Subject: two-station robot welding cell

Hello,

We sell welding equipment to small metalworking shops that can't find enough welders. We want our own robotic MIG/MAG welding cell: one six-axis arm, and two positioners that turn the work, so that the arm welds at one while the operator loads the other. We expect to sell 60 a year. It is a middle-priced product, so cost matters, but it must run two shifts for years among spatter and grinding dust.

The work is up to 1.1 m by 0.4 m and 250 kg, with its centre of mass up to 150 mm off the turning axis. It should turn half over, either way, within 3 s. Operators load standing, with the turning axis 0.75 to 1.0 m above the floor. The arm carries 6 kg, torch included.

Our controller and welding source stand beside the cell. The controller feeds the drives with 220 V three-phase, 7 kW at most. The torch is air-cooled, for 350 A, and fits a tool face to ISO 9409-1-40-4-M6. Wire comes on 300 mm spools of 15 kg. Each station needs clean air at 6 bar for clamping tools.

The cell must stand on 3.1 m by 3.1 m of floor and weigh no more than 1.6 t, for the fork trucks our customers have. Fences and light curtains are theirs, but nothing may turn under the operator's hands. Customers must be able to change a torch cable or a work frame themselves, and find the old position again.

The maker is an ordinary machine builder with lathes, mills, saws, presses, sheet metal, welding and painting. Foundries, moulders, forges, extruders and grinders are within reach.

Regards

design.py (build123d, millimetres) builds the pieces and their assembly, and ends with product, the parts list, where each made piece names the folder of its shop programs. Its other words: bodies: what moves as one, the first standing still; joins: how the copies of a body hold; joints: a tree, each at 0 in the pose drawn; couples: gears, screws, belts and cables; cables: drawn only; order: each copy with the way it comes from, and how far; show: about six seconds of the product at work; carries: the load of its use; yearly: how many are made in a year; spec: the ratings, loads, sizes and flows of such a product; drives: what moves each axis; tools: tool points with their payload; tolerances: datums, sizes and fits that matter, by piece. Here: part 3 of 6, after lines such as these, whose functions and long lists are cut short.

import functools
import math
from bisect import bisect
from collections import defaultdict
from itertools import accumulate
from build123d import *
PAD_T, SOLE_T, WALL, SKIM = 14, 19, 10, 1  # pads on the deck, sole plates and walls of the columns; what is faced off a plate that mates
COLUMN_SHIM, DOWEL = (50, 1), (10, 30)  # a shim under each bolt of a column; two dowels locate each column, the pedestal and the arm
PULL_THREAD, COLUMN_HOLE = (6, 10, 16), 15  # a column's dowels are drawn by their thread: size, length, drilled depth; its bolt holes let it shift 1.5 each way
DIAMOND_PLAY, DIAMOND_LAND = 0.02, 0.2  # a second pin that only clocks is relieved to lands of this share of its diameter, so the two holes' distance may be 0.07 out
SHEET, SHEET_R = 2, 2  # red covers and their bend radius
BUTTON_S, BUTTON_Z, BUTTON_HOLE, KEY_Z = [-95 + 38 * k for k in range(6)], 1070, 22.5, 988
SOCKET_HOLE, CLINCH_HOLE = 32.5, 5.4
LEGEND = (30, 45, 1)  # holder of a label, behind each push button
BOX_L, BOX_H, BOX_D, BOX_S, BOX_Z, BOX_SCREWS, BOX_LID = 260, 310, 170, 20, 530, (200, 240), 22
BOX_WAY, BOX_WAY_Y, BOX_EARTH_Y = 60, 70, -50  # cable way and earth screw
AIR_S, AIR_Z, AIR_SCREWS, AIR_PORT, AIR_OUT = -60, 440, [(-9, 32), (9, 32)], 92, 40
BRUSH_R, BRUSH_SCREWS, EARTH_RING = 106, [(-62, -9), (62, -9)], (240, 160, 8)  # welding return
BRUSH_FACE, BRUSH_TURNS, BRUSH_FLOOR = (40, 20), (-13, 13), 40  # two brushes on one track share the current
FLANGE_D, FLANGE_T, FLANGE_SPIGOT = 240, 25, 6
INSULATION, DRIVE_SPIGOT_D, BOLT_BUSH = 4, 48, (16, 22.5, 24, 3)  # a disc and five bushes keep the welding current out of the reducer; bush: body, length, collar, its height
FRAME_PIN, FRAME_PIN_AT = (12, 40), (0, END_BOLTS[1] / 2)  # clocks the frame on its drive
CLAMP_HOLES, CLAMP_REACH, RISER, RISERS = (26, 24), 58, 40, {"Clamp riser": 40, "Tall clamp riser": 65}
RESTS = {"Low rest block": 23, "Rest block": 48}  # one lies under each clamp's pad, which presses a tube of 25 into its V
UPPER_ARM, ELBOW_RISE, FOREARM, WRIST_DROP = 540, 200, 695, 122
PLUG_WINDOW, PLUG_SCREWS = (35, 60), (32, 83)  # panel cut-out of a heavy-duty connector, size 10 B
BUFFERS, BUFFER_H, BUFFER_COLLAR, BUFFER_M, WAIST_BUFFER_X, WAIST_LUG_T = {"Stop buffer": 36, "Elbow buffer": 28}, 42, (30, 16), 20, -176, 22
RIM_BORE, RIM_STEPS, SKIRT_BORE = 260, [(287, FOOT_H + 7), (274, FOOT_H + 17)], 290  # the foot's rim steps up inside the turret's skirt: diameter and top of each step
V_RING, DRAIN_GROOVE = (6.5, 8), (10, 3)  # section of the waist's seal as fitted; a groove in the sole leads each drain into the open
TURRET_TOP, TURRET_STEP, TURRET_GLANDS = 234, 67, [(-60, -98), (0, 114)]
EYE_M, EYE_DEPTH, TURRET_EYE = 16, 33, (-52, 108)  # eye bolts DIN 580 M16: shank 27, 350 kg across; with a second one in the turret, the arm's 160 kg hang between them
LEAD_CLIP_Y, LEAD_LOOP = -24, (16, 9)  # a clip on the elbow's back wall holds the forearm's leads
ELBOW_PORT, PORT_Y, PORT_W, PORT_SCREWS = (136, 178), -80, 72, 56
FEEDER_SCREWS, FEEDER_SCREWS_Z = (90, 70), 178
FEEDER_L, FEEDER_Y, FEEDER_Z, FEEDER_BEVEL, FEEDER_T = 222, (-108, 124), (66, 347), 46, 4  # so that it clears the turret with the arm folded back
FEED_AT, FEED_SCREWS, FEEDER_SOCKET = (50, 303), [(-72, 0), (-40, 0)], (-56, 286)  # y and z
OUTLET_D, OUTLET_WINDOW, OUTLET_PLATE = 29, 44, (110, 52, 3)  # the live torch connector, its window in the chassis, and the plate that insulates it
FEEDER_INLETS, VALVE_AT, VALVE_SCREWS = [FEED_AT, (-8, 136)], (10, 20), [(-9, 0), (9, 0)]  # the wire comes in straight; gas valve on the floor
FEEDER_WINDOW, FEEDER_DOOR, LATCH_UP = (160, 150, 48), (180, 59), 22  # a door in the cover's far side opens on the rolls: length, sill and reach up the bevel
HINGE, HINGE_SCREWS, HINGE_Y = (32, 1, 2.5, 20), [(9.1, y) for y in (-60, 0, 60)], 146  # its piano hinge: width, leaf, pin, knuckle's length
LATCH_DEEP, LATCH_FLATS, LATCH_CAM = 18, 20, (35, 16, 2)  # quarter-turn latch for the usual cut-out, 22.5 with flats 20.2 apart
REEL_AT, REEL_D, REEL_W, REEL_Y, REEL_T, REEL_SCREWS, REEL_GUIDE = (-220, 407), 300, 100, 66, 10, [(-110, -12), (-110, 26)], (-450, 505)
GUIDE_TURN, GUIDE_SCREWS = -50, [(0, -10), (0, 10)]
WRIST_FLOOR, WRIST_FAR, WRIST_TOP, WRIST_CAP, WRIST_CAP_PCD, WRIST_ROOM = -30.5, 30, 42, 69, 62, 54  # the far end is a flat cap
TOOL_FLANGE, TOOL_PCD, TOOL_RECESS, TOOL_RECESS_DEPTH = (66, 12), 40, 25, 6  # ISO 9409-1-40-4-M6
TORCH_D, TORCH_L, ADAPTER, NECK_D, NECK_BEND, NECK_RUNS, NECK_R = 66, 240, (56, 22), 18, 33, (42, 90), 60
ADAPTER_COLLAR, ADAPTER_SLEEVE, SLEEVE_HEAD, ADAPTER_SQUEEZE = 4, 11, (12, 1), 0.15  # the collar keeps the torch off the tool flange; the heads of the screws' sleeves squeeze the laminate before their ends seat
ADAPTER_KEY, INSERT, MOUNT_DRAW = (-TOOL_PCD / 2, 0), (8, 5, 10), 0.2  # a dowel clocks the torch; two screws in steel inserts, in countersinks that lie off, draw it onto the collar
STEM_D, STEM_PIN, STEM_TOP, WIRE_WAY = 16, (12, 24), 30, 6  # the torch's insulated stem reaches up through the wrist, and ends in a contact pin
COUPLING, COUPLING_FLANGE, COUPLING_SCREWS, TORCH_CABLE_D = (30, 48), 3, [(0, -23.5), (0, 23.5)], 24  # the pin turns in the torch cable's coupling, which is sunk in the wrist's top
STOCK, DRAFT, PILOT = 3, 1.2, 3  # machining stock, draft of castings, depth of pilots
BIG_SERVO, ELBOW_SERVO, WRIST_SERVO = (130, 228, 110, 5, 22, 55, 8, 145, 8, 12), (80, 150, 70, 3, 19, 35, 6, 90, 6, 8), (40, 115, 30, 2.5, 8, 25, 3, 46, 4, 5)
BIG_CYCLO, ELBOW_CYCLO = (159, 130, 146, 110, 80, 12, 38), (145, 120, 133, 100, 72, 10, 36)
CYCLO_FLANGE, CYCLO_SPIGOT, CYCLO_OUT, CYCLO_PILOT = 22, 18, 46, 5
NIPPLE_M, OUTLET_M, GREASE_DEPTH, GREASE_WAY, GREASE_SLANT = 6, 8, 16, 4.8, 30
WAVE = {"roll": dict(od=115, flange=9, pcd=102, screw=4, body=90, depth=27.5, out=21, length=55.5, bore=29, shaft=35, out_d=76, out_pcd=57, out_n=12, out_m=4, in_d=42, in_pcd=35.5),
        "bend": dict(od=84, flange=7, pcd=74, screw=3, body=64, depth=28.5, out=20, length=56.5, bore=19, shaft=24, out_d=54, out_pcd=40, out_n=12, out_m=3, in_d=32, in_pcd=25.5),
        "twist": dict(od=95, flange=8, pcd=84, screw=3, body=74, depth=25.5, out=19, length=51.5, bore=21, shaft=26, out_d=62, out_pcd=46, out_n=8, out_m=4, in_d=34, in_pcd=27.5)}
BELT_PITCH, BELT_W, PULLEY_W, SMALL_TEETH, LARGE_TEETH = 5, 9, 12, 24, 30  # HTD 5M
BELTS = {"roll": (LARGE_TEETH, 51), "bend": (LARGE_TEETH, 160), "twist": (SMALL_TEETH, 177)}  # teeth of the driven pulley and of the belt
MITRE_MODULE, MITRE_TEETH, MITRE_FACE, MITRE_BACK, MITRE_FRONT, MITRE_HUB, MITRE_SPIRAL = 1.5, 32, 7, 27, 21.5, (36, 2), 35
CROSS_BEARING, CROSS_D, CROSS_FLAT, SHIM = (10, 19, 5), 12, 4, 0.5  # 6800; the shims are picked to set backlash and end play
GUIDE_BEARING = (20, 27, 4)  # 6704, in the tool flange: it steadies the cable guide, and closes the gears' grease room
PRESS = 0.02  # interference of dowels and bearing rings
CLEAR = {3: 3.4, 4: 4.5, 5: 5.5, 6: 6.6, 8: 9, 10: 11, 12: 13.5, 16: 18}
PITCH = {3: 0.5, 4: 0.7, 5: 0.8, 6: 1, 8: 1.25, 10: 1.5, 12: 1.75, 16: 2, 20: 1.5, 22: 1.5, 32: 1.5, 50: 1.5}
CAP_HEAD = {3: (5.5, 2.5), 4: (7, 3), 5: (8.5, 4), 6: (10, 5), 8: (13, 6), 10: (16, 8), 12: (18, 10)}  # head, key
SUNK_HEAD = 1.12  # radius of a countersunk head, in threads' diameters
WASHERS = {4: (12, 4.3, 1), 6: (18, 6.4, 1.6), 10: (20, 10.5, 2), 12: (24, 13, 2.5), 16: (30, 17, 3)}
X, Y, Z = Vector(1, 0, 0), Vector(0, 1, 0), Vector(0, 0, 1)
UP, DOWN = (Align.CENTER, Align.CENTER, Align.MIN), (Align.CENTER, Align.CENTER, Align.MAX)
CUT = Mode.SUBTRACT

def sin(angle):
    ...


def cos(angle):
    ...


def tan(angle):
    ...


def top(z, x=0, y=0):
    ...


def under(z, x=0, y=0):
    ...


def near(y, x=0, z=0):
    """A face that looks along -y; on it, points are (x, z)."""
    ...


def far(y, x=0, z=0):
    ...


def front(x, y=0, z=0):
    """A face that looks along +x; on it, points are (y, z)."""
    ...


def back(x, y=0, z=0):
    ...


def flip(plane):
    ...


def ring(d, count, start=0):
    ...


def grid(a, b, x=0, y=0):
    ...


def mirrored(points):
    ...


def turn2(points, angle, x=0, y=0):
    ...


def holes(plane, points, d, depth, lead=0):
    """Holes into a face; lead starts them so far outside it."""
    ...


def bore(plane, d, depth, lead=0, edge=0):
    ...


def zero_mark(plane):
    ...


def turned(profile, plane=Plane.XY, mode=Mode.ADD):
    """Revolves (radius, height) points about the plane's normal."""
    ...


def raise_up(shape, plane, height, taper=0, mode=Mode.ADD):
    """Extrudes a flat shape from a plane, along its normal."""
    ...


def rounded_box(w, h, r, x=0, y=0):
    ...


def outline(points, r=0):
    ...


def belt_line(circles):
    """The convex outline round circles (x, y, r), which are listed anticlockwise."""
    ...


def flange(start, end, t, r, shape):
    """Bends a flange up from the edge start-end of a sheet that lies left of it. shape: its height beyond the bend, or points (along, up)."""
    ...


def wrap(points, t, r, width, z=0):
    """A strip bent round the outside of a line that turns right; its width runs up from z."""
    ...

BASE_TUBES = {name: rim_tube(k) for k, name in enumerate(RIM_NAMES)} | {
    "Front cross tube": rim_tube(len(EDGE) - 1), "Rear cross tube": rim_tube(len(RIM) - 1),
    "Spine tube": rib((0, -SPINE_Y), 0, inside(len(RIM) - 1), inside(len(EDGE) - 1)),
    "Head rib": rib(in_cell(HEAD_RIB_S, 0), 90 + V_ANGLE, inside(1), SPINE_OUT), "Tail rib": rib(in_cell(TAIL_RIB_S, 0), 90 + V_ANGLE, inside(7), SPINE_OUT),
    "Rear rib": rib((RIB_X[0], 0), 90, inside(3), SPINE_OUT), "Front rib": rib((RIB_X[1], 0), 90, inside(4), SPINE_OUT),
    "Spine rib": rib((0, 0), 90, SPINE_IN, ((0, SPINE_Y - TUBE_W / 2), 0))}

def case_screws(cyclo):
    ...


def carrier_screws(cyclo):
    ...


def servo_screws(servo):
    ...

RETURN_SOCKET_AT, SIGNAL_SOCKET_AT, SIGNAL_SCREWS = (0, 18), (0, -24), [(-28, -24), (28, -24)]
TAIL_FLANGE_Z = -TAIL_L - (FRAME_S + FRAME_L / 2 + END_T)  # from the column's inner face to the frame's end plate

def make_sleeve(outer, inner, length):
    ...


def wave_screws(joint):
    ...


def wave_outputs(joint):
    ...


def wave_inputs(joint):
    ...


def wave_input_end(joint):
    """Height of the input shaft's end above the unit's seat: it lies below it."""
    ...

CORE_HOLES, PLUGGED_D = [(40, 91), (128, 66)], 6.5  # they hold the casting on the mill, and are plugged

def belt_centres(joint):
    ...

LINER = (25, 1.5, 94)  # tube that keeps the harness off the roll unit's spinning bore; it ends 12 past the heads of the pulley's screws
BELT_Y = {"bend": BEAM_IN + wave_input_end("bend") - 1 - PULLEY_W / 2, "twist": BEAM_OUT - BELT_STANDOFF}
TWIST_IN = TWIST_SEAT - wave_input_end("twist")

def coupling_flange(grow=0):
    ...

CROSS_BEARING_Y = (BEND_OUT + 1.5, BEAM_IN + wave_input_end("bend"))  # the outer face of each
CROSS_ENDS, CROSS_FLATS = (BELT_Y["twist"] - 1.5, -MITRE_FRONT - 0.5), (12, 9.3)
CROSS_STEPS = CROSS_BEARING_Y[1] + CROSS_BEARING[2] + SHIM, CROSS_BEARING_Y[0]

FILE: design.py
def make_cross_shaft():
    """Along z, which is the forearm's y."""
    (low, high), steps, r = CROSS_ENDS, CROSS_STEPS, CROSS_BEARING[0] / 2
    with BuildPart() as shaft:
        turned([(0, low), (r - 0.4, low), (r, low + 0.4), (r, steps[0]), (CROSS_D / 2, steps[0]), (CROSS_D / 2, steps[1]), (r, steps[1]), (r, high - 0.4), (r - 0.4, high), (0, high)])
        for z0, z1 in ((low, low + CROSS_FLATS[0]), (high - CROSS_FLATS[1], high)):  # flats drive the pulley and the gear
            raise_up(rounded_box(4, 12, 0, CROSS_FLAT + 2), top(z0), z1 - z0, mode=CUT)
        bore(top(high), 4, 12)
        bore(under(low), 4, 12)
    return shaft.part


def make_gear_sleeve():
    unit, length = WAVE["twist"], -MITRE_BACK - MITRE_HUB[1] - TWIST_IN
    with BuildPart() as sleeve:
        turned([(unit["bore"] / 2 + 0.5, 0), (unit["in_d"] / 2, 0), (unit["in_d"] / 2, -2.7), (unit["in_d"] / 2 + 0.3, -PILOT), (20, -PILOT), (20, length + 1.7), (MITRE_HUB[0] / 2 + 0.3, length + 1.7),
                (MITRE_HUB[0] / 2, length + 1.4), (MITRE_HUB[0] / 2, length), (unit["bore"] / 2 + 0.5, length)])
        holes(top(length), wave_inputs("twist"), CLEAR[3], length)
    return sleeve.part


def make_tool_flange():
    """The tool's face lies on z = 0 and looks up."""
    r, t, seat = TOOL_FLANGE[0] / 2, TOOL_FLANGE[1], WAVE["twist"]["out_d"] / 2
    race, floor = GUIDE_BEARING[1] / 2 + 0.01, -TOOL_RECESS_DEPTH
    with BuildPart() as disc:
        turned([(race, floor), (TOOL_RECESS / 2, floor), (TOOL_RECESS / 2, -0.5), (TOOL_RECESS / 2 + 0.5, 0), (r - 0.5, 0), (r, -0.5), (r, -t - PILOT), (seat + 0.3, -t - PILOT), (seat, -t - PILOT + 0.3), (seat, -t),
                (14.5, -t), (14.5, 2 - t), (race + 0.3, 2 - t), (race, 2.3 - t)])
        holes(top(0), wave_outputs("twist"), CLEAR[4], t)
        holes(top(0), wave_outputs("twist"), 7.6, 5)
        holes(top(0), ring(TOOL_PCD, 4, 45), 6, t)
        holes(top(0), [(TOOL_PCD / 2, 0)], 6.01, 7)
        zero_mark(front(r + 2, 0, -t / 2))
    return disc.part


ADAPTER_SCREW_Z, ADAPTER_GRIP = ADAPTER_COLLAR + 10, ADAPTER_SLEEVE + ADAPTER_SQUEEZE
INSERT_R, MOUNT_SINK_R = ADAPTER[0] / 2 - 0.5, TORCH_D / 2 - 0.7  # of the inserts' ends, and of the countersinks' rims


def torch_sides(r, z=ADAPTER_SCREW_Z):
    return near(-r, 0, z), far(r, 0, z)


def make_torch_adapter():
    r, t, spigot = ADAPTER[0] / 2 - 0.02, ADAPTER[1], TOOL_RECESS / 2 - 0.02
    with BuildPart() as adapter:
        turned([(9.5, -4), (spigot - 0.5, -4), (spigot, -3.5), (spigot, 0), (TORCH_D / 2, 0), (TORCH_D / 2, ADAPTER_COLLAR), (r, ADAPTER_COLLAR), (r, t - 0.5), (r - 0.5, t), (9.5, t)])
        holes(top(t), ring(TOOL_PCD, 4, 45), 8.1, t)  # steel sleeves carry the screws' load
        holes(top(t), ring(TOOL_PCD, 4, 45), SLEEVE_HEAD[0] + 0.5, t - ADAPTER_GRIP)
        holes(under(0), [(TOOL_PCD / 2, 0)], 6 - PRESS, 7)
        holes(top(t), [ADAPTER_KEY], 6 - PRESS, 11)
        for side in torch_sides(r):
            bore(side, INSERT[0], 19, 1)
    return adapter.part


# ---------------------------------------------------------------- wire feeder and reel
FEEDER_W, FEEDER_H = FEEDER_Y[1] - FEEDER_Y[0], FEEDER_Z[1] - FEEDER_Z[0]
FEEDER_MID, COVER_T = sum(FEEDER_Y) / 2, 1.5
FEEDER_COVER_SCREWS = [(-80, 16), (80, 16)]
FEEDER_HALF, FEEDER_BACK_SCREWS = FEEDER_W / 2 - COVER_T - 2 * FEEDER_T, [(y, 16) for y in (-80, 0, 80)]


def gable(x=0, y=0):
    """The top corners of the feeder's end walls."""
    high, bevel = FEEDER_H - COVER_T - 1, FEEDER_BEVEL - 2 * FEEDER_T
    return [(x + u, y + v) for u, v in ((FEEDER_HALF, high - bevel), (FEEDER_HALF - bevel, high), (bevel - FEEDER_HALF, high), (-FEEDER_HALF, high - bevel))]


def make_feeder_back():
    with BuildPart() as wall:
        raise_up(outline([(-FEEDER_HALF, 0), (FEEDER_HALF, 0), *gable()]), Plane.XY, FEEDER_T)
        holes(top(FEEDER_T), FEEDER_BACK_SCREWS, CLEAR[4], FEEDER_T)
        holes(top(FEEDER_T), [(FEEDER_MID - y, z - FEEDER_Z[0]) for y, z in FEEDER_INLETS], BUTTON_HOLE, FEEDER_T)  # the wire's liner, and the sleeve with gas and control leads
    return wall.part


def make_feeder_chassis():
    """Its floor lies on z = 0 about the origin; its front is at +x."""
    t = FEEDER_T
    a, b = FEEDER_L / 2 - 2 * t, FEEDER_HALF
    wire = (FEED_AT[0] - FEEDER_MID, FEED_AT[1] - FEEDER_Z[0])
    with BuildPart() as chassis:
        corners = [(a, b), (t - a, b), (t - a, -b), (a, -b)]
        raise_up(outline(corners), Plane.XY, t)
        flange(corners[-1], corners[0], t, t, gable(b, -2 * t))
        for p, q in zip(corners, corners[1:]):
            flange(p, q, t, t, 20)
        holes(front(FEEDER_L / 2, -FEEDER_MID, FEEDER_SCREWS_Z - FEEDER_Z[0]), grid(*FEEDER_SCREWS), CLEAR[6], t)
        holes(front(FEEDER_L / 2, *wire), [(0, 0)], OUTLET_WINDOW, t)
        holes(front(FEEDER_L / 2, *wire), FEED_SCREWS, CLEAR[6], t)
        holes(front(FEEDER_L / 2, -FEEDER_MID, -FEEDER_Z[0]), [FEEDER_SOCKET], SOCKET_HOLE, t)
        holes(top(t, *VALVE_AT), VALVE_SCREWS, CLEAR[4], t)
        holes(back(t - FEEDER_L / 2), FEEDER_BACK_SCREWS, 4, t)
        holes(near(-b - 2 * t), FEEDER_COVER_SCREWS, 4, t)
        holes(far(b + 2 * t), mirrored(FEEDER_COVER_SCREWS), 4, t)
    return chassis.part


def make_outlet_insulator():
    """The torch connector stands on the origin."""
    w, h, t = OUTLET_PLATE
    with BuildPart() as plate:
        raise_up(rounded_box(w, h, 4, h / 2 + 2 - w / 2), Plane.XY, t)
        bore(top(t), OUTLET_D + 0.6, t)
        holes(top(t), FEED_SCREWS, CLEAR[6], t)
    return plate.part


FAR_WALL = Plane((FEEDER_W / 2, HINGE_Y, FEEDER_L / 2), Y, X)  # the outside of the cover at the door's hinge, and at the foot of the bevel; x runs up each
FAR_BEVEL = Plane((FEEDER_W / 2, FEEDER_H - FEEDER_BEVEL - COVER_T * (1 - tan(22.5)), FEEDER_L / 2), Y - X, X + Y)
LATCH_FACE = FAR_BEVEL.shift_origin(FAR_BEVEL.from_local_coords((LATCH_UP, 0, 0))).offset(HINGE[1] + COVER_T)


def across_cover(face, up, out):
    return tuple(face.from_local_coords((up, 0, out)))[:2]


def make_feeder_cover():
    half, high = FEEDER_W / 2 - COVER_T, FEEDER_H - COVER_T
    with BuildPart() as cover:
        wrap([(-half, 0), (-half, high - FEEDER_BEVEL), (FEEDER_BEVEL - half, high), (half - FEEDER_BEVEL, high), (half, high - FEEDER_BEVEL), (half, 0)], COVER_T, 2, FEEDER_L)
        holes(Plane((-FEEDER_W / 2, 0, FEEDER_L / 2), Z, -X), FEEDER_COVER_SCREWS, CLEAR[4], FEEDER_W)
        length, sill, reach = FEEDER_WINDOW
        window = [*(across_cover(FAR_WALL, sill - HINGE_Y, out) for out in (-10, 30)), *(across_cover(FAR_BEVEL, reach, out) for out in (60, -10))]
        raise_up(outline(window), top((FEEDER_L - length) / 2), length, mode=CUT)
        holes(FAR_WALL, turn2(HINGE_SCREWS, 180), CLEAR[3], COVER_T)
    return cover.part


def make_feeder_door():
    """It stands off the cover by the hinge's leaf."""
    (length, reach), gap = FEEDER_DOOR, HINGE[1]
    with BuildPart() as door:
        wrap([across_cover(FAR_BEVEL, reach, gap), across_cover(FAR_BEVEL, -gap * tan(22.5), gap), across_cover(FAR_WALL, 3.5, gap)], COVER_T, 2, length, (FEEDER_L - length) / 2)
        holes(FAR_WALL.offset(gap + COVER_T), HINGE_SCREWS, CLEAR[3], COVER_T)
        with BuildSketch(LATCH_FACE):
            Circle(BUTTON_HOLE / 2)
            Rectangle(BUTTON_HOLE, LATCH_FLATS + 0.2, mode=Mode.INTERSECT)
        extrude(amount=-COVER_T, mode=CUT)
    return door.part


REEL_FOOT = (-132, -94, -30)  # x0, x1, y of its toe


def make_reel_bracket():
    """Its foot lies on z = 0, in the turret's x and y."""
    (x0, x1, toe), t, r = REEL_FOOT, REEL_T, 15
    low = TURRET_TOP + t + r
    (hx, hz), (gx, gz) = REEL_AT, REEL_GUIDE
    shape = [(x0, low + 14), (hx - 50, hz - 40), (hx - 95, gz - 56), (gx - 20, gz - 56), (gx - 20, gz + 22), (gx + 20, gz + 22), (gx + 20, gz - 12), (hx - 40, gz - 12), (hx + 50, hz + 20), (x1, low + 70)]
    with BuildPart() as bracket:
        raise_up(outline([(x0, toe), (x1, toe), (x1, REEL_Y - t - r), (x0, REEL_Y - t - r)]), Plane.XY, t)
        flange((x1, REEL_Y - t - r), (x0, REEL_Y - t - r), t, r, [(x1 - x, z - low) for x, z in shape])
        holes(top(t), REEL_SCREWS, CLEAR[8], t)
        holes(near(REEL_Y - t, hx, hz - TURRET_TOP), ring(44, 3, 90), CLEAR[6], t)
        holes(near(REEL_Y - t, gx, gz - TURRET_TOP), turn2(GUIDE_SCREWS, GUIDE_TURN), CLEAR[5], t)
    return bracket.part


# ---------------------------------------------------------------- bought parts
def hexagon(across):
    with BuildSketch() as shape:
        RegularPolygon(across / 2, 6, major_radius=False)
    return shape.sketch


def shank(m, length):
    return [(m / 2, 0), (m / 2, 0.1 * m - length), (0.4 * m, -length), (0, -length)]


def make_cap_screw(m, length):
    head, key = CAP_HEAD[m]
    with BuildPart() as screw:
        turned([(0, m), (head / 2 - 0.1 * m, m), (head / 2, 0.9 * m), (head / 2, 0), *shank(m, length)])
        raise_up(hexagon(key), under(m), 0.55 * m, mode=CUT)
    return screw.part


def make_button_screw(m, length):
    r, high, key = 0.95 * m, 0.55 * m, {3: 2, 4: 2.5, 5: 3, 6: 4}[m]
    with BuildPart() as screw:
        turned([(0, high), (0.4 * m, high), (0.72 * m, 0.7 * high), (r, 0.15 * high), (r, 0), *shank(m, length)])
        raise_up(hexagon(key), under(high), 0.3 * m, mode=CUT)
    return screw.part


def make_sunk_screw(m, length):
    r = SUNK_HEAD * m
    with BuildPart() as screw:
        turned([(0, 0), (r, 0), (m / 2, m / 2 - r), *shank(m, length)[1:]])
        raise_up(hexagon(0.6 * m), under(0), 0.4 * m, mode=CUT)
    return screw.part


def make_hex_bolt(m, length):
    with BuildPart() as bolt:
        turned([(0, 0), *shank(m, length)])
        raise_up(hexagon(1.5 * m), Plane.XY, 0.625 * m)
    return bolt.part


def make_set_screw(m, length):
    with BuildPart() as screw:
        turned([(0, 0), *shank(m, length)])
        raise_up(hexagon(m / 2), under(0), m / 2, mode=CUT)
    return screw.part


def make_washer(m):
    return make_sleeve(*WASHERS[m])


def make_nut(m):
    with BuildPart() as nut:
        raise_up(hexagon(CAP_HEAD[m][0]), Plane.XY, 0.8 * m)
        bore(top(0.8 * m), m, 0.8 * m)
    return nut.part


def make_column_shim():
    side, t = COLUMN_SHIM
    with BuildPart() as shim:
        raise_up(rounded_box(side, side, 4), Plane.XY, t)
        raise_up(belt_line([(0, 0, 6.5), (side, 0, 6.5)]), Plane.XY, t, mode=CUT)
    return shim.part


def make_insulating_bush():
    d, length, collar, t = BOLT_BUSH
    hole = FRAME_PIN[0] / 2 + 0.02
    with BuildPart() as bush:
        turned([(hole + 0.5, -length), (d / 2 - 0.5, -length), (d / 2, 0.5 - length), (d / 2, 0), (collar / 2, 0), (collar / 2, t), (hole, t), (hole, 0.5 - length)])
    return bush.part


def make_grease_nipple():
    with BuildPart() as nipple:
        turned([(0, 10.5), (2, 10.5), (3.25, 8.5), (2.4, 6), (2.4, 0), *shank(NIPPLE_M, 5.5)])
        raise_up(hexagon(7), Plane.XY, 3)
    return nipple.part


def make_dowel(d, length):
    with BuildPart() as pin:
        turned([(0, 0), (0.4 * d, 0), (d / 2, 0.1 * d), (d / 2, length - 0.1 * d), (0.4 * d, length), (0, length)])
    return pin.part


def make_pull_dowel():
    with BuildPart() as pin:
        add(make_dowel(*DOWEL))
        bore(top(DOWEL[1]), PULL_THREAD[0], PULL_THREAD[2])
    return pin.part


def make_diamond_pin(d, length, sunk):
    """Above its shank it is relieved toward both sides of y."""
    head, land = (d - DIAMOND_PLAY) / 2, DIAMOND_LAND * d / 2
    with BuildPart() as pin:
        turned([(0, 0), (0.4 * d, 0), (d / 2, 0.1 * d), (d / 2, sunk), (head, sunk), (head, length - 0.1 * d), (0.4 * d, length), (0, length)])
        relief = [(-d / 2, land), (0, 0.35 * d), (d / 2, land), (d / 2, d), (-d / 2, d)]
        for side in (-1, 1):
            raise_up(outline([(x, side * y) for x, y in relief]), top(sunk), length - sunk, mode=CUT)
    return pin.part


def make_screw_sleeve():
    """Its head lies on z = 0."""
    head, t = SLEEVE_HEAD
    with BuildPart() as sleeve:
        turned([(3.2, -ADAPTER_SLEEVE), (4, -ADAPTER_SLEEVE), (4, 0), (head / 2, 0), (head / 2, t), (3.2, t)])
    return sleeve.part


def make_thread_insert():
    outer, inner, length = INSERT
    with BuildPart() as insert:
        turned([(0, 0), *shank(outer, length)])
        bore(top(0), inner, length)
    return insert.part


def make_standoff(m, length, stud):
    with BuildPart() as post:
        raise_up(hexagon(CAP_HEAD[m][0]), Plane.XY, length)
        turned([(0, 0), *shank(m, stud)])
        bore(top(length), m, 2.5 * m)
    return post.part


def make_ring_seal(inner, cord):
    with BuildPart() as seal:
        Torus((inner + cord) / 2, cord / 2)
    return seal.part


def raceway(bearing, gap):
    """The land of a bearing's inner ring, with the groove that its balls run in."""
    d, outer, wide = bearing
    land, deep = d / 2 + 0.16 * (outer - d) + gap, 0.06 * (outer - d)
    return [(land, 0.08 * wide), (land, 0.3 * wide + gap), (land - deep, 0.3 * wide + gap), (land - deep, 0.7 * wide - gap), (land, 0.7 * wide - gap), (land, 0.92 * wide)]


def make_bearing_inner(bearing):
    (d, _, wide), track = bearing, raceway(bearing, 0)
    with BuildPart() as race:
        turned([(d / 2, 0), (track[0][0], 0), *track[1:-1], (track[0][0], wide), (d / 2, wide)])
    return race.part


def make_bearing_outer(bearing):
    """With its balls and seals."""
    d, outer, wide = bearing
    rim = outer / 2 - 0.14 * (outer - d)
    with BuildPart() as race:
        turned([(rim, 0.08 * wide), (rim, 0), (outer / 2, 0), (outer / 2, wide), (rim, wide), (rim, 0.92 * wide), *raceway(bearing, 0.05)[::-1]])
    return race.part


def make_lock_nut():
    with BuildPart() as nut:
        turned([(25, 0), (30.5, 0), (35, 3), (35, 11), (25, 11)])
        with PolarLocations(35, 4):
            Box(5, 6, 22, mode=CUT)
    return nut.part


def make_servo_case(servo):
    """Stator, brake and encoder in their case. The flange lies on z = 0, the shaft points up, and the plugs look along +x."""
    frame, length, pilot, pilot_h, shaft, _, _, pcd, m, flange_t = servo
    half, cut, body_l = frame / 2, frame - math.sqrt(2) * (pcd / 2 - CAP_HEAD[m][0] / 2 - 1), 0.8 * length
    corner = [(half, half - cut), (half - cut, half)]
    with BuildPart() as case:
        raise_up(rounded_box(frame, frame, 0.08 * frame), top(-flange_t), flange_t)
        raise_up(outline([p for k in range(4) for p in turn2(corner, 90 * k)]), top(-body_l), body_l - flange_t)
        turned([(0, pilot_h), (pilot / 2 - 0.5, pilot_h), (pilot / 2 - 0.02, pilot_h - 0.5), (pilot / 2 - 0.02, -1), (0.38 * frame, -body_l), (0.38 * frame, 0.04 * frame - length), (0.34 * frame, -length), (0, -length)])
        for z, d in ((0.6 * length, 0.24 * frame), (0.89 * length, 0.17 * frame)):  # power and brake, encoder
            turned([(0, 0), (d / 2, 0), (d / 2, half + (0.2 * frame if frame > 40 else 2)), (0, half + (0.2 * frame if frame > 40 else 2))], front(0, 0, -z))
        holes(top(0), servo_screws(servo), CLEAR[m], flange_t)
        bore(top(pilot_h), shaft + 0.2, pilot_h + 0.75 * length)
        bore(top(-0.12 * length), 0.52 * frame, 0.4 * length)  # air gap round the rotor
        bore(top(-0.62 * length), 0.6 * frame, 0.03 * length)  # the brake's disc runs here
    return case.part


def make_servo_rotor(servo):
    frame, length, _, pilot_h, shaft, shaft_l, key, *_ = servo
    r, drum, disc = shaft / 2 - 0.01, 0.25 * frame, 0.29 * frame
    steps = [(r, -0.125), (drum, -0.125), (drum, -0.515), (r, -0.515), (r, -0.624), (disc, -0.624), (disc, -0.646), (r, -0.646), (r, -0.74), (0, -0.74)]
    with BuildPart() as rotor:
        turned([(0, shaft_l), (r - 0.5, shaft_l), (r, shaft_l - 0.5), *[(x, f * length) for x, f in steps]])
        raise_up(rounded_box(key, key - 0.04, 0, shaft / 2 - 0.1 * key), top(pilot_h + 5), shaft_l - pilot_h - 7)
    return rotor.part


def keyed_bore(plane, servo, depth):
    shaft, key = servo[4], servo[6]
    bore(plane, shaft, depth)
    raise_up(rounded_box(key + 0.2, key, 0, shaft / 2 - 0.1 * key), flip(plane), depth, mode=CUT)


SEAL_Z, SEAL_CORD, SEAL_GROOVE = -9, 3, 2.4


def make_cyclo_case(cyclo):
    """The pin ring with its two angular-contact bearings. Its seat lies on z = 0, and the carrier looks up."""
    od, spigot, inner = cyclo[0] / 2, cyclo[1] / 2 - 0.02, cyclo[3] / 2 + 0.1
    groove = cyclo[1] / 2 - SEAL_GROOVE
    with BuildPart() as case:
        turned([(inner, -CYCLO_SPIGOT), (spigot - 1, -CYCLO_SPIGOT), (spigot, 1 - CYCLO_SPIGOT), (spigot, SEAL_Z - 2), (groove, SEAL_Z - 2), (groove, SEAL_Z + 2), (spigot, SEAL_Z + 2), (spigot, 0), (od, 0),
                (od, CYCLO_FLANGE), (spigot, CYCLO_FLANGE), (spigot, 37), (spigot - 1, 38), (inner, 38), (inner, 20), (inner + 4, 20), (inner + 4, 2), (inner, 2)])
        holes(top(CYCLO_FLANGE), case_screws(cyclo), CLEAR[6], CYCLO_FLANGE)
    return case.part


def make_cyclo_carrier(cyclo):
    """The carrier with its cranks and cycloid discs."""
    r = cyclo[3] / 2 - 0.02
    with BuildPart() as carrier:
        turned([(17.3, -16), (r, -16), (r, 2.2), (r + 3.9, 2.2), (r + 3.9, 19.8), (r, 19.8), (r, CYCLO_OUT - 1), (r - 1, CYCLO_OUT), (0, CYCLO_OUT), (0, 40), (21, 40), (21, 26), (17.3, 26)])
        holes(top(CYCLO_OUT), carrier_screws(cyclo), cyclo[5], 24)
    return carrier.part


def make_cyclo_input(cyclo, servo):
    low = servo[3] + 2 - cyclo[6]
    with BuildPart() as gear:
        turned([(0, low), (17, low), (17, 26.3), (20.7, 26.3), (20.7, 39.7), (0, 39.7)])
        keyed_bore(under(low), servo, servo[5] - servo[3] - 1)
    return gear.part


def make_wave_housing(joint):
    """The flange seats on z = 0; the output looks up."""
    u = WAVE[joint]
    r, well, hole = u["body"] / 2 - 0.02, u["out_d"] / 2 + 0.3, u["shaft"] / 2 + 0.3
    with BuildPart() as case:
        turned([(hole, -u["depth"]), (r - 0.8, -u["depth"]), (r, 0.8 - u["depth"]), (r, 0), (u["od"] / 2, 0), (u["od"] / 2, u["flange"]), (r, u["flange"]), (r, u["out"] - PILOT - 1), (well, u["out"] - PILOT - 1), (well, 2), (hole, 2)])
        holes(top(u["flange"]), wave_screws(joint), u["screw"] + 0.5, u["flange"])
    return case.part


def make_wave_output(joint):
    u = WAVE[joint]
    r, hole = u["out_d"] / 2 - 0.02, u["shaft"] / 2 + 0.3
    with BuildPart() as disc:
        turned([(hole, 2.3), (r, 2.3), (r, u["out"] - 0.5), (r - 0.5, u["out"]), (hole, u["out"])])
        holes(top(u["out"]), wave_outputs(joint), u["out_m"], 2.5 * u["out_m"])
    return disc.part


def make_wave_input(joint):
    u, low = WAVE[joint], wave_input_end(joint)
    with BuildPart() as shaft:
        turned([(u["bore"] / 2 + 0.02, low), (u["in_d"] / 2 - 0.02, low), (u["in_d"] / 2 - 0.02, -u["depth"] - 0.4), (u["shaft"] / 2, -u["depth"] - 0.4), (u["shaft"] / 2, u["out"] + 1), (u["bore"] / 2 + 0.02, u["out"] + 1)])
        holes(under(low), wave_inputs(joint), 3, 5.5)
    return shaft.part


def pulley_r(teeth):
    return teeth * BELT_PITCH / (2 * math.pi) - 0.57


def pulley(teeth):
    """Toothed rim and flanges, centred on z = 0."""
    r, half = pulley_r(teeth), PULLEY_W / 2
    turned([(0, -half), (r + 2.5, -half), (r + 2.5, 1 - half), (r, 1 - half), (r, half - 1), (r + 2.5, half - 1), (r + 2.5, half), (0, half)])
    holes(top(half - 1), ring(2 * r - 1.2, teeth), 3.2, PULLEY_W - 2)


PULLEY_HUB = 7


def make_motor_pulley():
    half = PULLEY_W / 2
    with BuildPart() as wheel:
        pulley(SMALL_TEETH)
        turned([(0, -half - PULLEY_HUB), (9, -half - PULLEY_HUB), (9, -half), (0, -half)])
        keyed_bore(under(-half - PULLEY_HUB), WRIST_SERVO, PULLEY_W + PULLEY_HUB)
        bore(far(9, 0, -half - PULLEY_HUB / 2), 3, 6)
    return wheel.part


def pulley_pilot(joint, face):
    """A rim that centres a pulley on the reducer's input, whose end lies at face."""
    d = WAVE[joint]["in_d"]
    turned([(0, face - PILOT), (d / 2 + 3, face - PILOT), (d / 2 + 3, -PULLEY_W / 2), (0, -PULLEY_W / 2)])
    bore(under(face - PILOT), d, PILOT, edge=0.3)


def make_roll_pulley():
    half = PULLEY_W / 2
    with BuildPart() as wheel:
        pulley(LARGE_TEETH)
        pulley_pilot("roll", -half)
        bore(top(half), WAVE["roll"]["bore"], PULLEY_W)
        holes(top(half), wave_inputs("roll"), CLEAR[3], PULLEY_W)
    return wheel.part


def make_bend_pulley():
    half = PULLEY_W / 2
    with BuildPart() as wheel:
        pulley(LARGE_TEETH)
        pulley_pilot("bend", -half - 1)
        bore(top(half), 17, PULLEY_W + 1)
        bore(top(half), 33, 5)
        holes(top(half), wave_inputs("bend"), CLEAR[3], PULLEY_W + 1)
    return wheel.part


def flat_bore(plane, depth):
    with BuildSketch() as shape:
        Circle(CROSS_BEARING[0] / 2 + 0.01)
        with Locations((CROSS_FLAT + 0.02, 0)):
            Rectangle(4, 12, align=(Align.MIN, Align.CENTER), mode=CUT)
    raise_up(shape.sketch, flip(plane), depth, mode=CUT)


def make_twist_pulley():
    half, hub = PULLEY_W / 2, CROSS_BEARING_Y[1] - BELT_Y["twist"]
    with BuildPart() as wheel:
        pulley(SMALL_TEETH)
        turned([(0, -hub), (6.3, -hub), (6.3, -hub + 1), (7.5, -hub + 1), (7.5, -half), (0, -half)])
        bore(top(half), 16, 4)
        flat_bore(top(2), 12)
        bore(under(-hub), CROSS_BEARING[0] + 0.02, hub - 10)
    return wheel.part


def make_belt(joint):
    """From the motor's pulley at the origin to the driven one on +x; its teeth are drawn on the free runs."""
    small, large, span = pulley_r(SMALL_TEETH) + 0.01, pulley_r(BELTS[joint][0]) + 0.01, belt_centres(joint)
    slope = math.degrees(math.asin((large - small) / span))
    teeth = turn2([(s, small) for s in range(14, int(span) - 14, BELT_PITCH)], slope)
    with BuildPart() as belt:
        with BuildSketch(top(-BELT_W / 2)):
            add(belt_line([(0, 0, small + 1.7), (span, 0, large + 1.7)]))
            add(belt_line([(0, 0, small), (span, 0, large)]), mode=CUT)
            with Locations(*teeth, *mirrored(teeth)):
                Circle(1.5)
        extrude(amount=BELT_W)
    return belt.part


def mitre(hub, hub_r, phase, hand):
    """A spiral mitre gear whose apex is the origin; it lies toward -z."""
    r, m = MITRE_MODULE * MITRE_TEETH / 2, MITRE_MODULE
    toe = 1 - MITRE_FACE / (r * math.sqrt(2))
    heel = lambda h: (r + h * sin(45), -r + h * cos(45))  # on the back cone, h above the pitch cone
    shrunk = lambda p: (p[0] * toe, p[1] * toe)
    foot = shrunk(heel(-2.2 * m))
    turned([(0, -MITRE_BACK - hub), (hub_r, -MITRE_BACK - hub), (hub_r, -MITRE_BACK), (heel(0)[0] - (MITRE_BACK - r), -MITRE_BACK), heel(m), shrunk(heel(m)), foot, (foot[0], -MITRE_FRONT), (0, -MITRE_FRONT)])
    gap = [(-1.25 * m, 0.42 * m), (0, 0.83 * m), (1.2 * m, 1.38 * m)]  # height, half width
    points = [Vector(heel(h)[0], w, heel(h)[1]) for h, w in gap + [(h, -w) for h, w in gap[::-1]]]
    spiral = lambda f: Rot(0, 0, hand * math.degrees(tan(MITRE_SPIRAL) * math.log(2 * f / (1 + toe)) / sin(45)))
    cutter = Solid.make_loft([spiral(f) * Wire.make_polygon([p * f for p in points]) for f in (toe - 0.05, toe + 0.06, 0.94, 1.05)])
    add([Rot(0, 0, (k + phase) * 360 / MITRE_TEETH) * cutter for k in range(MITRE_TEETH)], mode=CUT)


def make_mitre_pinion():
    hub = -MITRE_BACK - CROSS_BEARING_Y[0] - CROSS_BEARING[2] - SHIM
    with BuildPart() as gear:
        mitre(hub, 6.3, 0, 1)
        flat_bore(top(-MITRE_FRONT), MITRE_BACK - MITRE_FRONT + hub - 0.2)
        bore(under(-MITRE_BACK - hub), CROSS_BEARING[0] + 0.02, 0.3)
    return gear.part


def make_mitre_wheel():
    with BuildPart() as gear:
        mitre(MITRE_HUB[1], MITRE_HUB[0] / 2 - 0.02, 0.5, -1)
        bore(top(-MITRE_FRONT), WAVE["twist"]["bore"] + 1, 10)
        holes(top(-MITRE_FRONT), wave_inputs("twist"), CLEAR[3], 10)
        holes(top(-MITRE_FRONT), wave_inputs("twist"), 5.8, 2.5, 4)
    return gear.part


def make_buffer(name):
    r, h, (collar, low) = BUFFERS[name] / 2, BUFFER_H, BUFFER_COLLAR
    with BuildPart() as buffer:
        turned([(0, h), (r - 2, h), (r, h - 2), (r, low), (collar / 2, low), (collar / 2, 0), *shank(BUFFER_M, BUFFER_M)])
        raise_up(hexagon(10), under(h), 8, mode=CUT)
    return buffer.part


def make_torch_mount():
    """The collision sensor: it slips over the adapter as far as its collar, and points up."""
    r = TORCH_D / 2
    bellows = [(x, TORCH_L - 42 + 12 * k + dz) for k in range(3) for x, dz in ((r - 5 - 2 * k, 0), (r - 2 * k, 6))]
    with BuildPart() as mount:
        turned([(ADAPTER[0] / 2, ADAPTER_COLLAR), (r, ADAPTER_COLLAR), (r, 150), (r + 1.5, 152), (r + 1.5, TORCH_L - 48), *bellows, (24, TORCH_L - 6), (24, TORCH_L), (NECK_D / 2, TORCH_L), (NECK_D / 2, ADAPTER[1] + 0.5), (ADAPTER[0] / 2, ADAPTER[1] + 0.5)])
        raise_up(rounded_box(34, 44, 4, -r - 4), top(26), 96)  # switch
        turned([(0, r - 3), (11, r - 3), (11, r + 3), (8, r + 6), (0, r + 6)], front(0, 0, 146))  # knob that locks the neck
        raise_up(rounded_box(8, 6.01, 3, *ADAPTER_KEY), top(ADAPTER[1]), 8, mode=CUT)
        for side in torch_sides(MOUNT_SINK_R, ADAPTER_SCREW_Z + MOUNT_DRAW):
            turned([(0, 2), (SUNK_HEAD * 5, 2), (SUNK_HEAD * 5, 0), (CLEAR[5] / 2, CLEAR[5] / 2 - SUNK_HEAD * 5), (CLEAR[5] / 2, -7), (0, -7)], side, CUT)
    return mount.part


NOZZLE_L, NECK_IN = 66, 30
NOZZLE_AT = Pos(-NECK_R, 0, NECK_RUNS[0]) * Rot(0, -NECK_BEND, 0) * Pos(NECK_R, 0, NECK_RUNS[1] - NOZZLE_L)


def make_torch_neck():
    with BuildPart() as neck:
        with BuildLine() as path:
            lead = Line((0, 0, -NECK_IN), (0, 0, NECK_RUNS[0]))
            bend = TangentArc(lead @ 1, (NECK_R * (cos(NECK_BEND) - 1), 0, NECK_RUNS[0] + NECK_R * sin(NECK_BEND)), tangent=Z)
            Line(bend @ 1, (NOZZLE_AT * Pos(0, 0, 20)).position)
        with BuildSketch(top(-NECK_IN)):
            Circle(NECK_D / 2 - 0.02)
            Circle(WIRE_WAY / 2, mode=CUT)
        sweep(path=path.line)
    return neck.part


def make_torch_stem():
    """A copper tube of 85 mm2 in an insulating jacket, which also carries the sensor's two cores; gas and the wire's liner go through it."""
    (pin, long), tip, r, seat = STEM_PIN, -WRIST_DROP - STEM_TOP, STEM_D / 2, NECK_D / 2 - 0.02
    with BuildPart() as stem:
        turned([(WIRE_WAY / 2, tip), (pin / 2 - 1, tip), (pin / 2, tip + 2), (pin / 2, tip + long), (r - 1, tip + long), (r, tip + long + 2), (r, ADAPTER[1] + 1), (seat, ADAPTER[1] + 1),
                (seat, TORCH_L - NECK_IN), (WIRE_WAY / 2, TORCH_L - NECK_IN)])
    return stem.part


def make_torch_coupling():
    """Its flange lies on z = 0, and its cuff holds the cable's end."""
    (d, long), (pin, deep), cuff, tip = COUPLING, STEM_PIN, TORCH_CABLE_D / 2, STEM_TOP - WRIST_TOP + 2
    with BuildPart() as coupling:
        raise_up(coupling_flange(), Plane.XY, COUPLING_FLANGE)
        turned([(0, -long), (d / 2 - 1, -long), (d / 2, 1 - long), (d / 2, COUPLING_FLANGE), (cuff + 2, 12), (cuff, 12), (cuff, COUPLING_FLANGE), (0, COUPLING_FLANGE)])
        bore(under(-long), STEM_D + 0.1, long + tip - deep, edge=1)
        bore(under(tip - deep), pin + 0.1, deep, edge=0.5)
        bore(top(COUPLING_FLANGE), WIRE_WAY, long)
        holes(top(COUPLING_FLANGE), COUPLING_SCREWS, CLEAR[4], COUPLING_FLANGE)
    return coupling.part


def make_gas_nozzle():
    with BuildPart() as nozzle:
        turned([(NECK_D / 2, 0), (11, 0), (11, 40), (9, NOZZLE_L), (7.5, NOZZLE_L), (NECK_D / 2, 40)])
    return nozzle.part


def make_contact_tip():
    with BuildPart() as tip:
        turned([(0.6, 20), (7, 20), (7, 36), (4, 38), (4, 58), (2.5, NOZZLE_L - 1), (0.6, NOZZLE_L - 1)])
    return tip.part


def make_feed_drive():
    """Four feed rolls on their gear plate, with the motor; its face lies on z = 0, with the wire along z and the outlet above."""
    with BuildPart() as drive:
        raise_up(rounded_box(96, 70, 5, -34, -14), top(-14), 14)
        raise_up(rounded_box(30, 96, 5, -26, -27), top(-170), 156)
        turned([(0, 0), (32, 0), (32, 64), (26, 70), (0, 70)], back(-41, -40, -110))
        for y in (-16, 16):
            for z in (-60, -120):
                turned([(0, 0), (15, 0), (15, 16), (0, 16)], front(-11, y, z))
        turned([(2, 0), (OUTLET_D / 2, 0), (OUTLET_D / 2, 22), (12, 24), (2, 24)])
        turned([(2, -170), (12, -170), (12, -150), (2, -140)])  # wire inlet
        holes(top(0), FEED_SCREWS, 6, 12)
    return drive.part


KNUCKLE_R = HINGE[2] / 2 + HINGE[1]

def make_hinge_leaf(side):
    """Open flat on z = 0, with its pin along y. The fixed leaf, side -1, holds the pin."""
    (wide, t, pin, knuckle), length = HINGE, FEEDER_DOOR[0]
    axis, notches = far(-length / 2, 0, KNUCKLE_R), range(side < 0, length // knuckle, 2)
    with BuildPart() as leaf:
        raise_up(rounded_box(wide / 2, length, 0, side * wide / 4), Plane.XY, t)
        turned([(0, 0), (KNUCKLE_R, 0), (KNUCKLE_R, length), (0, length)], axis)
        with Locations(*[(0, (k + 0.5) * knuckle - length / 2) for k in notches]):
            Box(2 * KNUCKLE_R + 0.6, knuckle + 0.2, 2 * KNUCKLE_R, align=UP, mode=CUT)
        r = pin / 2 + 0.03 * (side > 0)
        turned([(0, 0), (r, 0), (r, length), (0, length)], axis, CUT if side > 0 else Mode.ADD)
        holes(top(t), [(side * x, y) for x, y in HINGE_SCREWS], 3.8, t)
    return leaf.part


def make_door_strip():
    with BuildPart() as strip:
        Box(10, FEEDER_DOOR[0] - 4, 1.5 * HINGE[1], align=DOWN)
    return strip.part


def make_latch_housing():
    with BuildPart() as housing:
        turned([(6.05, -LATCH_DEEP), (11, -LATCH_DEEP), (11, 0), (14, 0), (13, 4), (6.05, 4)])
        for side in (-1, 1):
            raise_up(rounded_box(22, 2, 0, 0, side * (LATCH_FLATS / 2 + 1)), top(-LATCH_DEEP), LATCH_DEEP, mode=CUT)
    return housing.part


CAM_SEAT = -LATCH_DEEP - 0.1


def make_latch_knob():
    with BuildPart() as knob:
        turned([(0, CAM_SEAT), (6, CAM_SEAT), (6, 4), (11, 4), (11, 8), (0, 8)])
        raise_up(rounded_box(36, 6, 2.5), top(8), 12)
        raise_up(rounded_box(8, 8, 1), under(CAM_SEAT), LATCH_CAM[2] - 0.2)
        bore(under(CAM_SEAT - LATCH_CAM[2]), 4, 10)
    return knob.part


def make_latch_cam():
    """Shut: it is cranked back to bear on the inside of the cover."""
    (reach, wide, t), grip = LATCH_CAM, -2 * COVER_T - HINGE[1]
    face = [(-wide / 2, CAM_SEAT), (16, CAM_SEAT), (22, grip), (reach, grip)]
    with BuildPart() as cam:
        raise_up(outline([*face, (reach, grip - t), (23.5, grip - t), (17.5, CAM_SEAT - t), (-wide / 2, CAM_SEAT - t)]), near(wide / 2), wide)
        chamfer(cam.edges().filter_by(Axis.X).group_by(Axis.Z)[-1], 1)  # leads it under the window's edge
        raise_up(rounded_box(8.1, 8.1, 1), under(CAM_SEAT), t, mode=CUT)
    return cam.part


def make_reel_hub():
    with BuildPart() as hub:
        turned([(0, 0), (36, 0), (36, 12), (25, 12), (25, 12 + REEL_W), (34, 12 + REEL_W), (34, 24 + REEL_W), (0, 24 + REEL_W)])
        holes(under(0), mirrored(ring(44, 3, 90)), 6, 11)
    return hub.part


def make_wire_reel():
    r = REEL_D / 2
    with BuildPart() as reel:
        turned([(25.3, 12.2), (r, 12.2), (r, 17), (r - 22, 17), (r - 22, REEL_W + 7), (r, REEL_W + 7), (r, REEL_W + 11.8), (25.3, REEL_W + 11.8)])
    return reel.part


def make_wire_guide():
    with BuildPart() as guide:
        raise_up(rounded_box(24, 36, 3), Plane.XY, 70)
        holes(under(0), GUIDE_SCREWS, 5, 12)
        bore(front(12, 0, 56), 10.4, 24)
    return guide.part


def make_fitting(thread, length, head, high, hole, cap=0):
    """A round fitting that shoulders on z = 0, with its thread below: a gland, a socket or a button."""
    with BuildPart() as fitting:
        turned([(hole / 2, -length), (thread / 2, -length), (thread / 2, 0), (head / 2, 0), (head / 2, 0.45 * high), ((cap or head - 5) / 2, 0.5 * high), ((cap or head - 5) / 2, high - 2), ((cap or head - 5) / 2 - 2, high), (hole / 2, high)])
    return fitting.part


def make_push_button():
    return make_fitting(22, 45, 29, 12, 0)


def make_legend_holder():
    w, h, t = LEGEND
    with BuildPart() as holder:
        raise_up(rounded_box(w, h, 2, 0, (h - w) / 2), Plane.XY, t)
        raise_up(rounded_box(w - 3, 12, 1, 0, h - w / 2 - 7.5), top(t), 2)
        bore(top(t), BUTTON_HOLE, t)
    return holder.part


def make_stop_button():
    return make_fitting(22, 45, 29, 30, 0, 38)


def make_key_switch():
    with BuildPart() as switch:
        add(make_fitting(22, 45, 29, 8, 0))
        raise_up(rounded_box(18, 2, 0.5), top(8), 18)
    return switch.part


def make_cable_gland():
    return make_fitting(22, 10, 28, 22, 14)


def make_welding_socket():
    return make_fitting(32, 30, 39, 10, 13)


def make_conduit_gland():
    return make_fitting(32, 10, 44, 34, 26)


PLUG_H, PLUG_IN = 80, 14


def make_harness_socket():
    """Bulkhead housing and insert, with the mating hood locked on."""
    with BuildPart() as socket:
        raise_up(rounded_box(43, 93, 4), Plane.XY, 4)
        raise_up(rounded_box(43, 73, 4), top(4), PLUG_H - 4)
        raise_up(rounded_box(PLUG_WINDOW[0] - 1, PLUG_WINDOW[1] - 3, 2), top(-PLUG_IN), PLUG_IN)
        holes(top(4), grid(*PLUG_SCREWS), CLEAR[4], 4)
    return socket.part


def make_panel_nut(m=22, across=27):
    with BuildPart() as nut:
        raise_up(hexagon(across), Plane.XY, 5)
        bore(top(5), m, 5)
    return nut.part


def make_clinch_nut():
    with BuildPart() as nut:
        turned([(2, -0.9), (CLINCH_HOLE / 2, -0.9), (CLINCH_HOLE / 2, 0), (3.95, 0), (3.95, 2), (2, 2)])
    return nut.part


def make_cable_grommet():
    r, low = BOX_WAY / 2, -SHEET - WALL
    with BuildPart() as grommet:
        turned([(r - 5, 3), (r + 4, 3), (r + 4, 0), (r, 0), (r, low), (r + 2, low), (r, low - 3), (r - 5, low - 3)])
    return grommet.part


def make_harness_bush():
    r, hole = LINER[0] / 2 - LINER[1] + 0.2, LEAD_LOOP[1] - 2.5
    with BuildPart() as bush:
        turned([(hole, 0), (hole + 2, 2), (r + 2, 2), (r + 2, 0), (r, 0), (r, -11), (r - 1, -12), (hole + 2, -12), (hole, -10)])
    return bush.part


def make_thread_plug():
    with BuildPart() as plug:
        turned([(0, 4), (5, 4), (9, 2.5), (11, 1), (11, 0), *shank(EYE_M, 10)])
        raise_up(hexagon(6), under(4), 5, mode=CUT)
    return plug.part


def make_waist_seal():
    """Its body grips the foot's rim, and its lip presses up on the turret."""
    r, (wide, high) = RIM_STEPS[1][0] / 2 - 0.2, V_RING
    with BuildPart() as seal:
        turned([(r, 0), (r + 5, 0), (r + 4, 4.5), (r + 2, 5), (r + wide, high - 0.6), (r + wide - 0.5, high + 0.2), (r, 5.5)])
    return seal.part


def make_hole_plug():
    with BuildPart() as plug:
        turned([(0, 1), (4.5, 1), (5, 0), (PLUGGED_D / 2 + 0.1, 0), (PLUGGED_D / 2 + 0.1, -5), (2.5, -6), (0, -6)])
    return plug.part


def make_cable_clip(out, high):
    """Its screw stands on the origin, and its loop lies round y."""
    with BuildPart() as clip:
        raise_up(rounded_box(out + 7, 14, 1, 3 - out / 2), Plane.XY, 2)
        turned([(high - 2.5, -6), (high - 0.5, -6), (high - 0.5, 6), (high - 2.5, 6)], far(0, -out, high))
        bore(top(2), CLEAR[5], 2)
    return clip.part


LUG_T, LUG_L, TOOTHED_T = 1, 18, 0.5


def make_earth_lug():
    with BuildPart() as lug:
        raise_up(belt_line([(0, 0, 4), (9, 0, 2)]), Plane.XY, LUG_T)
        turned([(0, 8), (2.5, 8), (2.5, LUG_L), (0, LUG_L)], front(0, 0, 2.7))
        bore(top(LUG_T), 4.3, LUG_T)
    return lug.part


VALVE_PORT = (32, 12)  # end and height of each hose tail


def make_gas_valve():
    reach, high = VALVE_PORT
    with BuildPart() as valve:
        raise_up(rounded_box(30, 22, 1), Plane.XY, 18)
        raise_up(rounded_box(26, 20, 3), top(18), 30)  # coil
        turned([(1.5, -reach), (3, -reach), (3, reach), (1.5, reach)], front(0, 0, high))
        holes(under(0), VALVE_SCREWS, 4, 7)
    return valve.part


def make_signal_socket():
    with BuildPart() as socket:
        raise_up(rounded_box(66, 22, 4), Plane.XY, 3)
        raise_up(rounded_box(40, 16, 2), top(-16), 25)
        raise_up(rounded_box(34, 10, 2), top(2), 7, mode=CUT)
        holes(top(3), turn2(SIGNAL_SCREWS, 0, 0, -SIGNAL_SOCKET_AT[1]), CLEAR[4], 3)
    return socket.part


PORT_TURN, PORT_BEND = 215, 28


def make_conduit_flange():
    """A square flange with an elbow that looks toward the angle PORT_TURN, counted from +x."""
    with BuildPart() as port:
        raise_up(rounded_box(PORT_W, PORT_W, 6), Plane.XY, 5)
        with BuildSketch(top(5)) as section:
            Circle(20)
            Circle(16.3, mode=CUT)
        revolve(section.sketch, Axis((PORT_BEND * cos(PORT_TURN), PORT_BEND * sin(PORT_TURN), 5), (-sin(PORT_TURN), cos(PORT_TURN), 0)), 70)
        bore(top(5), 32.6, 5)
        holes(top(5), grid(PORT_SCREWS, PORT_SCREWS), CLEAR[5], 5)
    return port.part


RAIL = (35, 7.5, 27, 1)  # top-hat rail EN 60715: width, height, width of its back, wall


def make_mounting_rail():
    (w, h, back_w, t), length = RAIL, BOX_SCREWS[0] + 24
    half = [(back_w / 2, 0), (back_w / 2, h - t), (w / 2, h - t), (w / 2, h), (back_w / 2 - t, h), (back_w / 2 - t, t)]
    with BuildPart() as rail:
        raise_up(outline(half + [(-y, z) for y, z in half[::-1]]), front(-length / 2), length)
        holes(top(t), [(side * BOX_SCREWS[0] / 2, 0) for side in (-1, 1)], CLEAR[6], t)
    return rail.part


def make_terminal_strip():
    w, h, back_w, t = RAIL
    with BuildPart() as strip:
        raise_up(rounded_box(168, 46, 0), top(3), 10)
        with Locations((0, 0, 13)):
            with GridLocations(12, 0, 14, 1):
                Box(11, 46, 31, align=UP)
        raise_up(rounded_box(168, w, 0), top(h - t), t, mode=CUT)  # the feet grip the rail's lips
        raise_up(rounded_box(168, back_w + 4, 0), top(3), h - 3, mode=CUT)
    return strip.part


def make_air_unit():
    """Filter with regulator, and oiler; its bracket lies on z = 0, and y is up."""
    with BuildPart() as unit:
        raise_up(rounded_box(60, 60, 4, 0, 14), Plane.XY, 3)
        raise_up(rounded_box(14, 30, 2), top(3), 24)
        for x, knob in ((-34, 70), (34, 42)):
            raise_up(rounded_box(56, 42, 5, x), top(14), 52)
            turned([(0, -138), (8, -138), (19, -126), (21, -21), (15, 21), (15, knob), (0, knob)], far(0, x, AIR_OUT))
        turned([(0, 66), (20, 66), (20, 84), (0, 84)], top(0, -34))  # gauge
        turned([(0, -AIR_PORT), (9, -AIR_PORT), (9, AIR_PORT), (0, AIR_PORT)], front(0, 0, AIR_OUT))
        bore(front(AIR_PORT, 0, AIR_OUT), 8, 2 * AIR_PORT)
        holes(top(3), AIR_SCREWS, CLEAR[5], 3)
    return unit.part


BRUSH_GAP = TAIL_FLANGE_Z - FLANGE_T - EARTH_RING[2]
BRUSH_SEATS = [Pos(0, BRUSH_R) * Rot(0, 0, angle) * Pos(0, -BRUSH_R, BRUSH_FLOOR) for angle in BRUSH_TURNS]


def make_brush_holder():
    with BuildPart() as holder:
        raise_up(rounded_box(144, 62, 5, 0, -9), Plane.XY, 10)
        raise_up(rounded_box(100, 58, 4, 0, -9), top(10), BRUSH_GAP - 22)
        with Locations(*BRUSH_SEATS):
            Box(*BRUSH_FACE, BRUSH_GAP, align=UP, mode=CUT)
        holes(top(10), BRUSH_SCREWS, CLEAR[6], 10)
    return holder.part


def make_brush():
    with BuildPart() as brush:
        Box(*(side - 0.1 for side in BRUSH_FACE), BRUSH_GAP - BRUSH_FLOOR, align=UP)
    return brush.part


def make_toggle_clamp():
    """Shut: the spindle is at +x, and the handle lies toward -x."""
    with BuildPart() as clamp:
        raise_up(rounded_box(RISER - 2, RISER - 4, 3), Plane.XY, 2.5)
        raise_up(outline([(-18, 2.5), (18, 2.5), (18, 22), (70, 22), (70, 34), (12, 36), (-4, 46), (-40, 42), (-40, 32), (-18, 34)]), near(5), 10)
        holes(near(-5), [(0, 20)], 14, 10)
        turned([(0, -2), (8, -2), (8, 5), (3, 8), (3, 46), (0, 46)], top(0, CLAMP_REACH))
        for x, z in ((12, 28), (-12, 10), (-12, 38)):
            turned([(0, -7), (3.5, -7), (3.5, 7), (0, 7)], near(0, x, z))
        holes(top(2.5), grid(*CLAMP_HOLES), CLEAR[5], 2.5)
    return clamp.part


def make_clamp_grip():
    with BuildPart() as grip:
        raise_up(outline([(-40, 30), (-40, 44), (-96, 54), (-100, 46), (-96, 38)], 2), near(7), 14)
    return grip.part


# ---------------------------------------------------------------- the pieces
BLACK, RED, ORANGE, GREY = "#16161a paint", "#c8222c paint", "#e8641e paint", "#c4c6ca paint"
STEEL, S355, C45, SHEET_STEEL, IRON, CAST_AL, AL = "mild steel S235", "structural steel S355", "steel C45", "steel DC01", "ductile iron", "aluminium A356", "aluminium 6061-T6"
PIECES = {}


def made(material, finish, *names, **words):
    for name in names:
        PIECES[name] = {"folder": name.lower().replace(" ", "_"), "material": material, "finish": finish, **words}


def bought(name, what, material, finish, grams, threads=(), **words):
    PIECES[name] = {"bought": what, "material": material, "finish": finish, "grams": grams, **({"threads": list(threads)} if threads else {}), **words}


def thread(plane, points, m, length, male=False):
    return [{"male": male, "d": m, "pitch": PITCH[m], "from": list(plane.from_local_coords((x, y, 0))), "to": list(plane.from_local_coords((x, y, -length)))} for x, y in points]


MIDDLE = [(0, 0)]
made(STEEL, BLACK, *BASE_TUBES, "Foot block", "Foot bracket", "Head pad", "Tail pad", "Pedestal pad", "Pedestal sole", "Pedestal tube", "Pedestal cap", "Head sole", "Head front wall", "Head back wall",
     "Head outer wall", "Head inner wall", "Upright", "Tail sole", "Tail front wall", "Tail back wall", "Tail panel wall", "Tail plain wall", "Frame side", "Frame end", "End plate", "Drive end plate", "Frame gusset", "Fixture plate", "Cable arm")
made(STEEL, "#3c3c40 paint", "Near deck", "Far deck", "Front deck")
made(SHEET_STEEL, RED, "Hood", "Hood front", "Hood back", "Head door", "Junction box", "Junction lid", "Tail lid", "Tail side panel", "Tail back panel", "Socket panel", "Cover band", "Cover face", "Cover rim")
made(C45, "blackened steel", "Motor adapter", "Drive flange", "Bearing housing", "Bearing cap", *RISERS, *RESTS, "Saddle", "Locating pin", "Cross shaft", "Gear sleeve")
made(S355, "blackened steel", "Tail flange", "Tail spindle")
made("copper", "black oxide", "Earth ring")
made("copper", "copper", "Contact shim")
made(IRON, ORANGE, "Foot", "Turret")
made(CAST_AL, ORANGE, "Upper arm", "Elbow", "Forearm root", "Forearm beam", "Forearm cover", "Wrist housing")
made(AL, ORANGE, "Roll plate", "Hub cap", "Root cap", "Wrist cap", "Elbow cap", "Motor hatch")
made(AL, "aluminium", "Conduit clamp")
made(STEEL, ORANGE, "Connector plate", "Battery lid")
made(STEEL, "zinc steel", "Motor plate")
made(S355, "#8c8e88 paint", "Reel bracket")
made("stainless steel 304", "stainless steel", "Roll liner", "Cable guide")
made("stainless steel 303", "stainless steel", "Tool flange")
made("phenolic laminate", "#1c1a18 plastic", "Torch adapter", "Insulating disc", "Bearing liner")  # they insulate the torch from the arm, and each frame from its columns
made("acetal (POM)", "#d8d8d4 plastic", "Outlet insulator")
made("aluminium 5052-H32", GREY, "Feeder chassis", "Feeder back")
made("aluminium 5052-H32", "#2c2c30 paint", "Feeder cover", "Feeder door")
made("FR4", "green plastic", "Battery board")

for size, what, grams in (("Large", "AC servo motor 130 frame, 1.5 kW, 4.8 N m, 3000 rpm (4500 at most), 220 V 7 A, with shaft lip seal, 24 V brake 12 N m and absolute encoder", 9200),
                          ("Elbow", "AC servo motor 80 frame, 750 W, 2.4 N m, 3000 rpm (4500 at most), 220 V 4.5 A, with shaft lip seal, 24 V brake 3.2 N m and absolute encoder", 3400),
                          ("Wrist", "AC servo motor 40 frame, 150 W, 0.48 N m, 3000 rpm (6000 at most), 220 V 1.6 A, with 24 V brake 0.48 N m and absolute encoder", 800)):
    bought(f"{size} servo", what, "aluminium", "#1c1c1e paint", round(0.75 * grams))
    bought(f"{size} servo rotor", what, "steel", "bright steel", round(0.25 * grams))
for name, cyclo, what, grams in (("Arm", BIG_CYCLO, "size 42, 121 to 1, 412 N m", 6300), ("Positioner", BIG_CYCLO, "size 42, 153 to 1, 412 N m", 6300), ("Elbow", ELBOW_CYCLO, "size 20, 121 to 1, 167 N m", 4700)):
    what = f"two-stage cycloidal reducer with angular-contact output bearings, {what}"
    bought(f"{name} reducer case", what, "alloy steel", "blackened steel", round(0.38 * grams))
    bought(f"{name} reducer carrier", what, "alloy steel", "bright steel", round(0.56 * grams), thread(top(CYCLO_OUT), carrier_screws(cyclo), cyclo[5], 24))
    bought(f"{name} reducer input gear", what, "alloy steel", "bright steel", round(0.06 * grams))
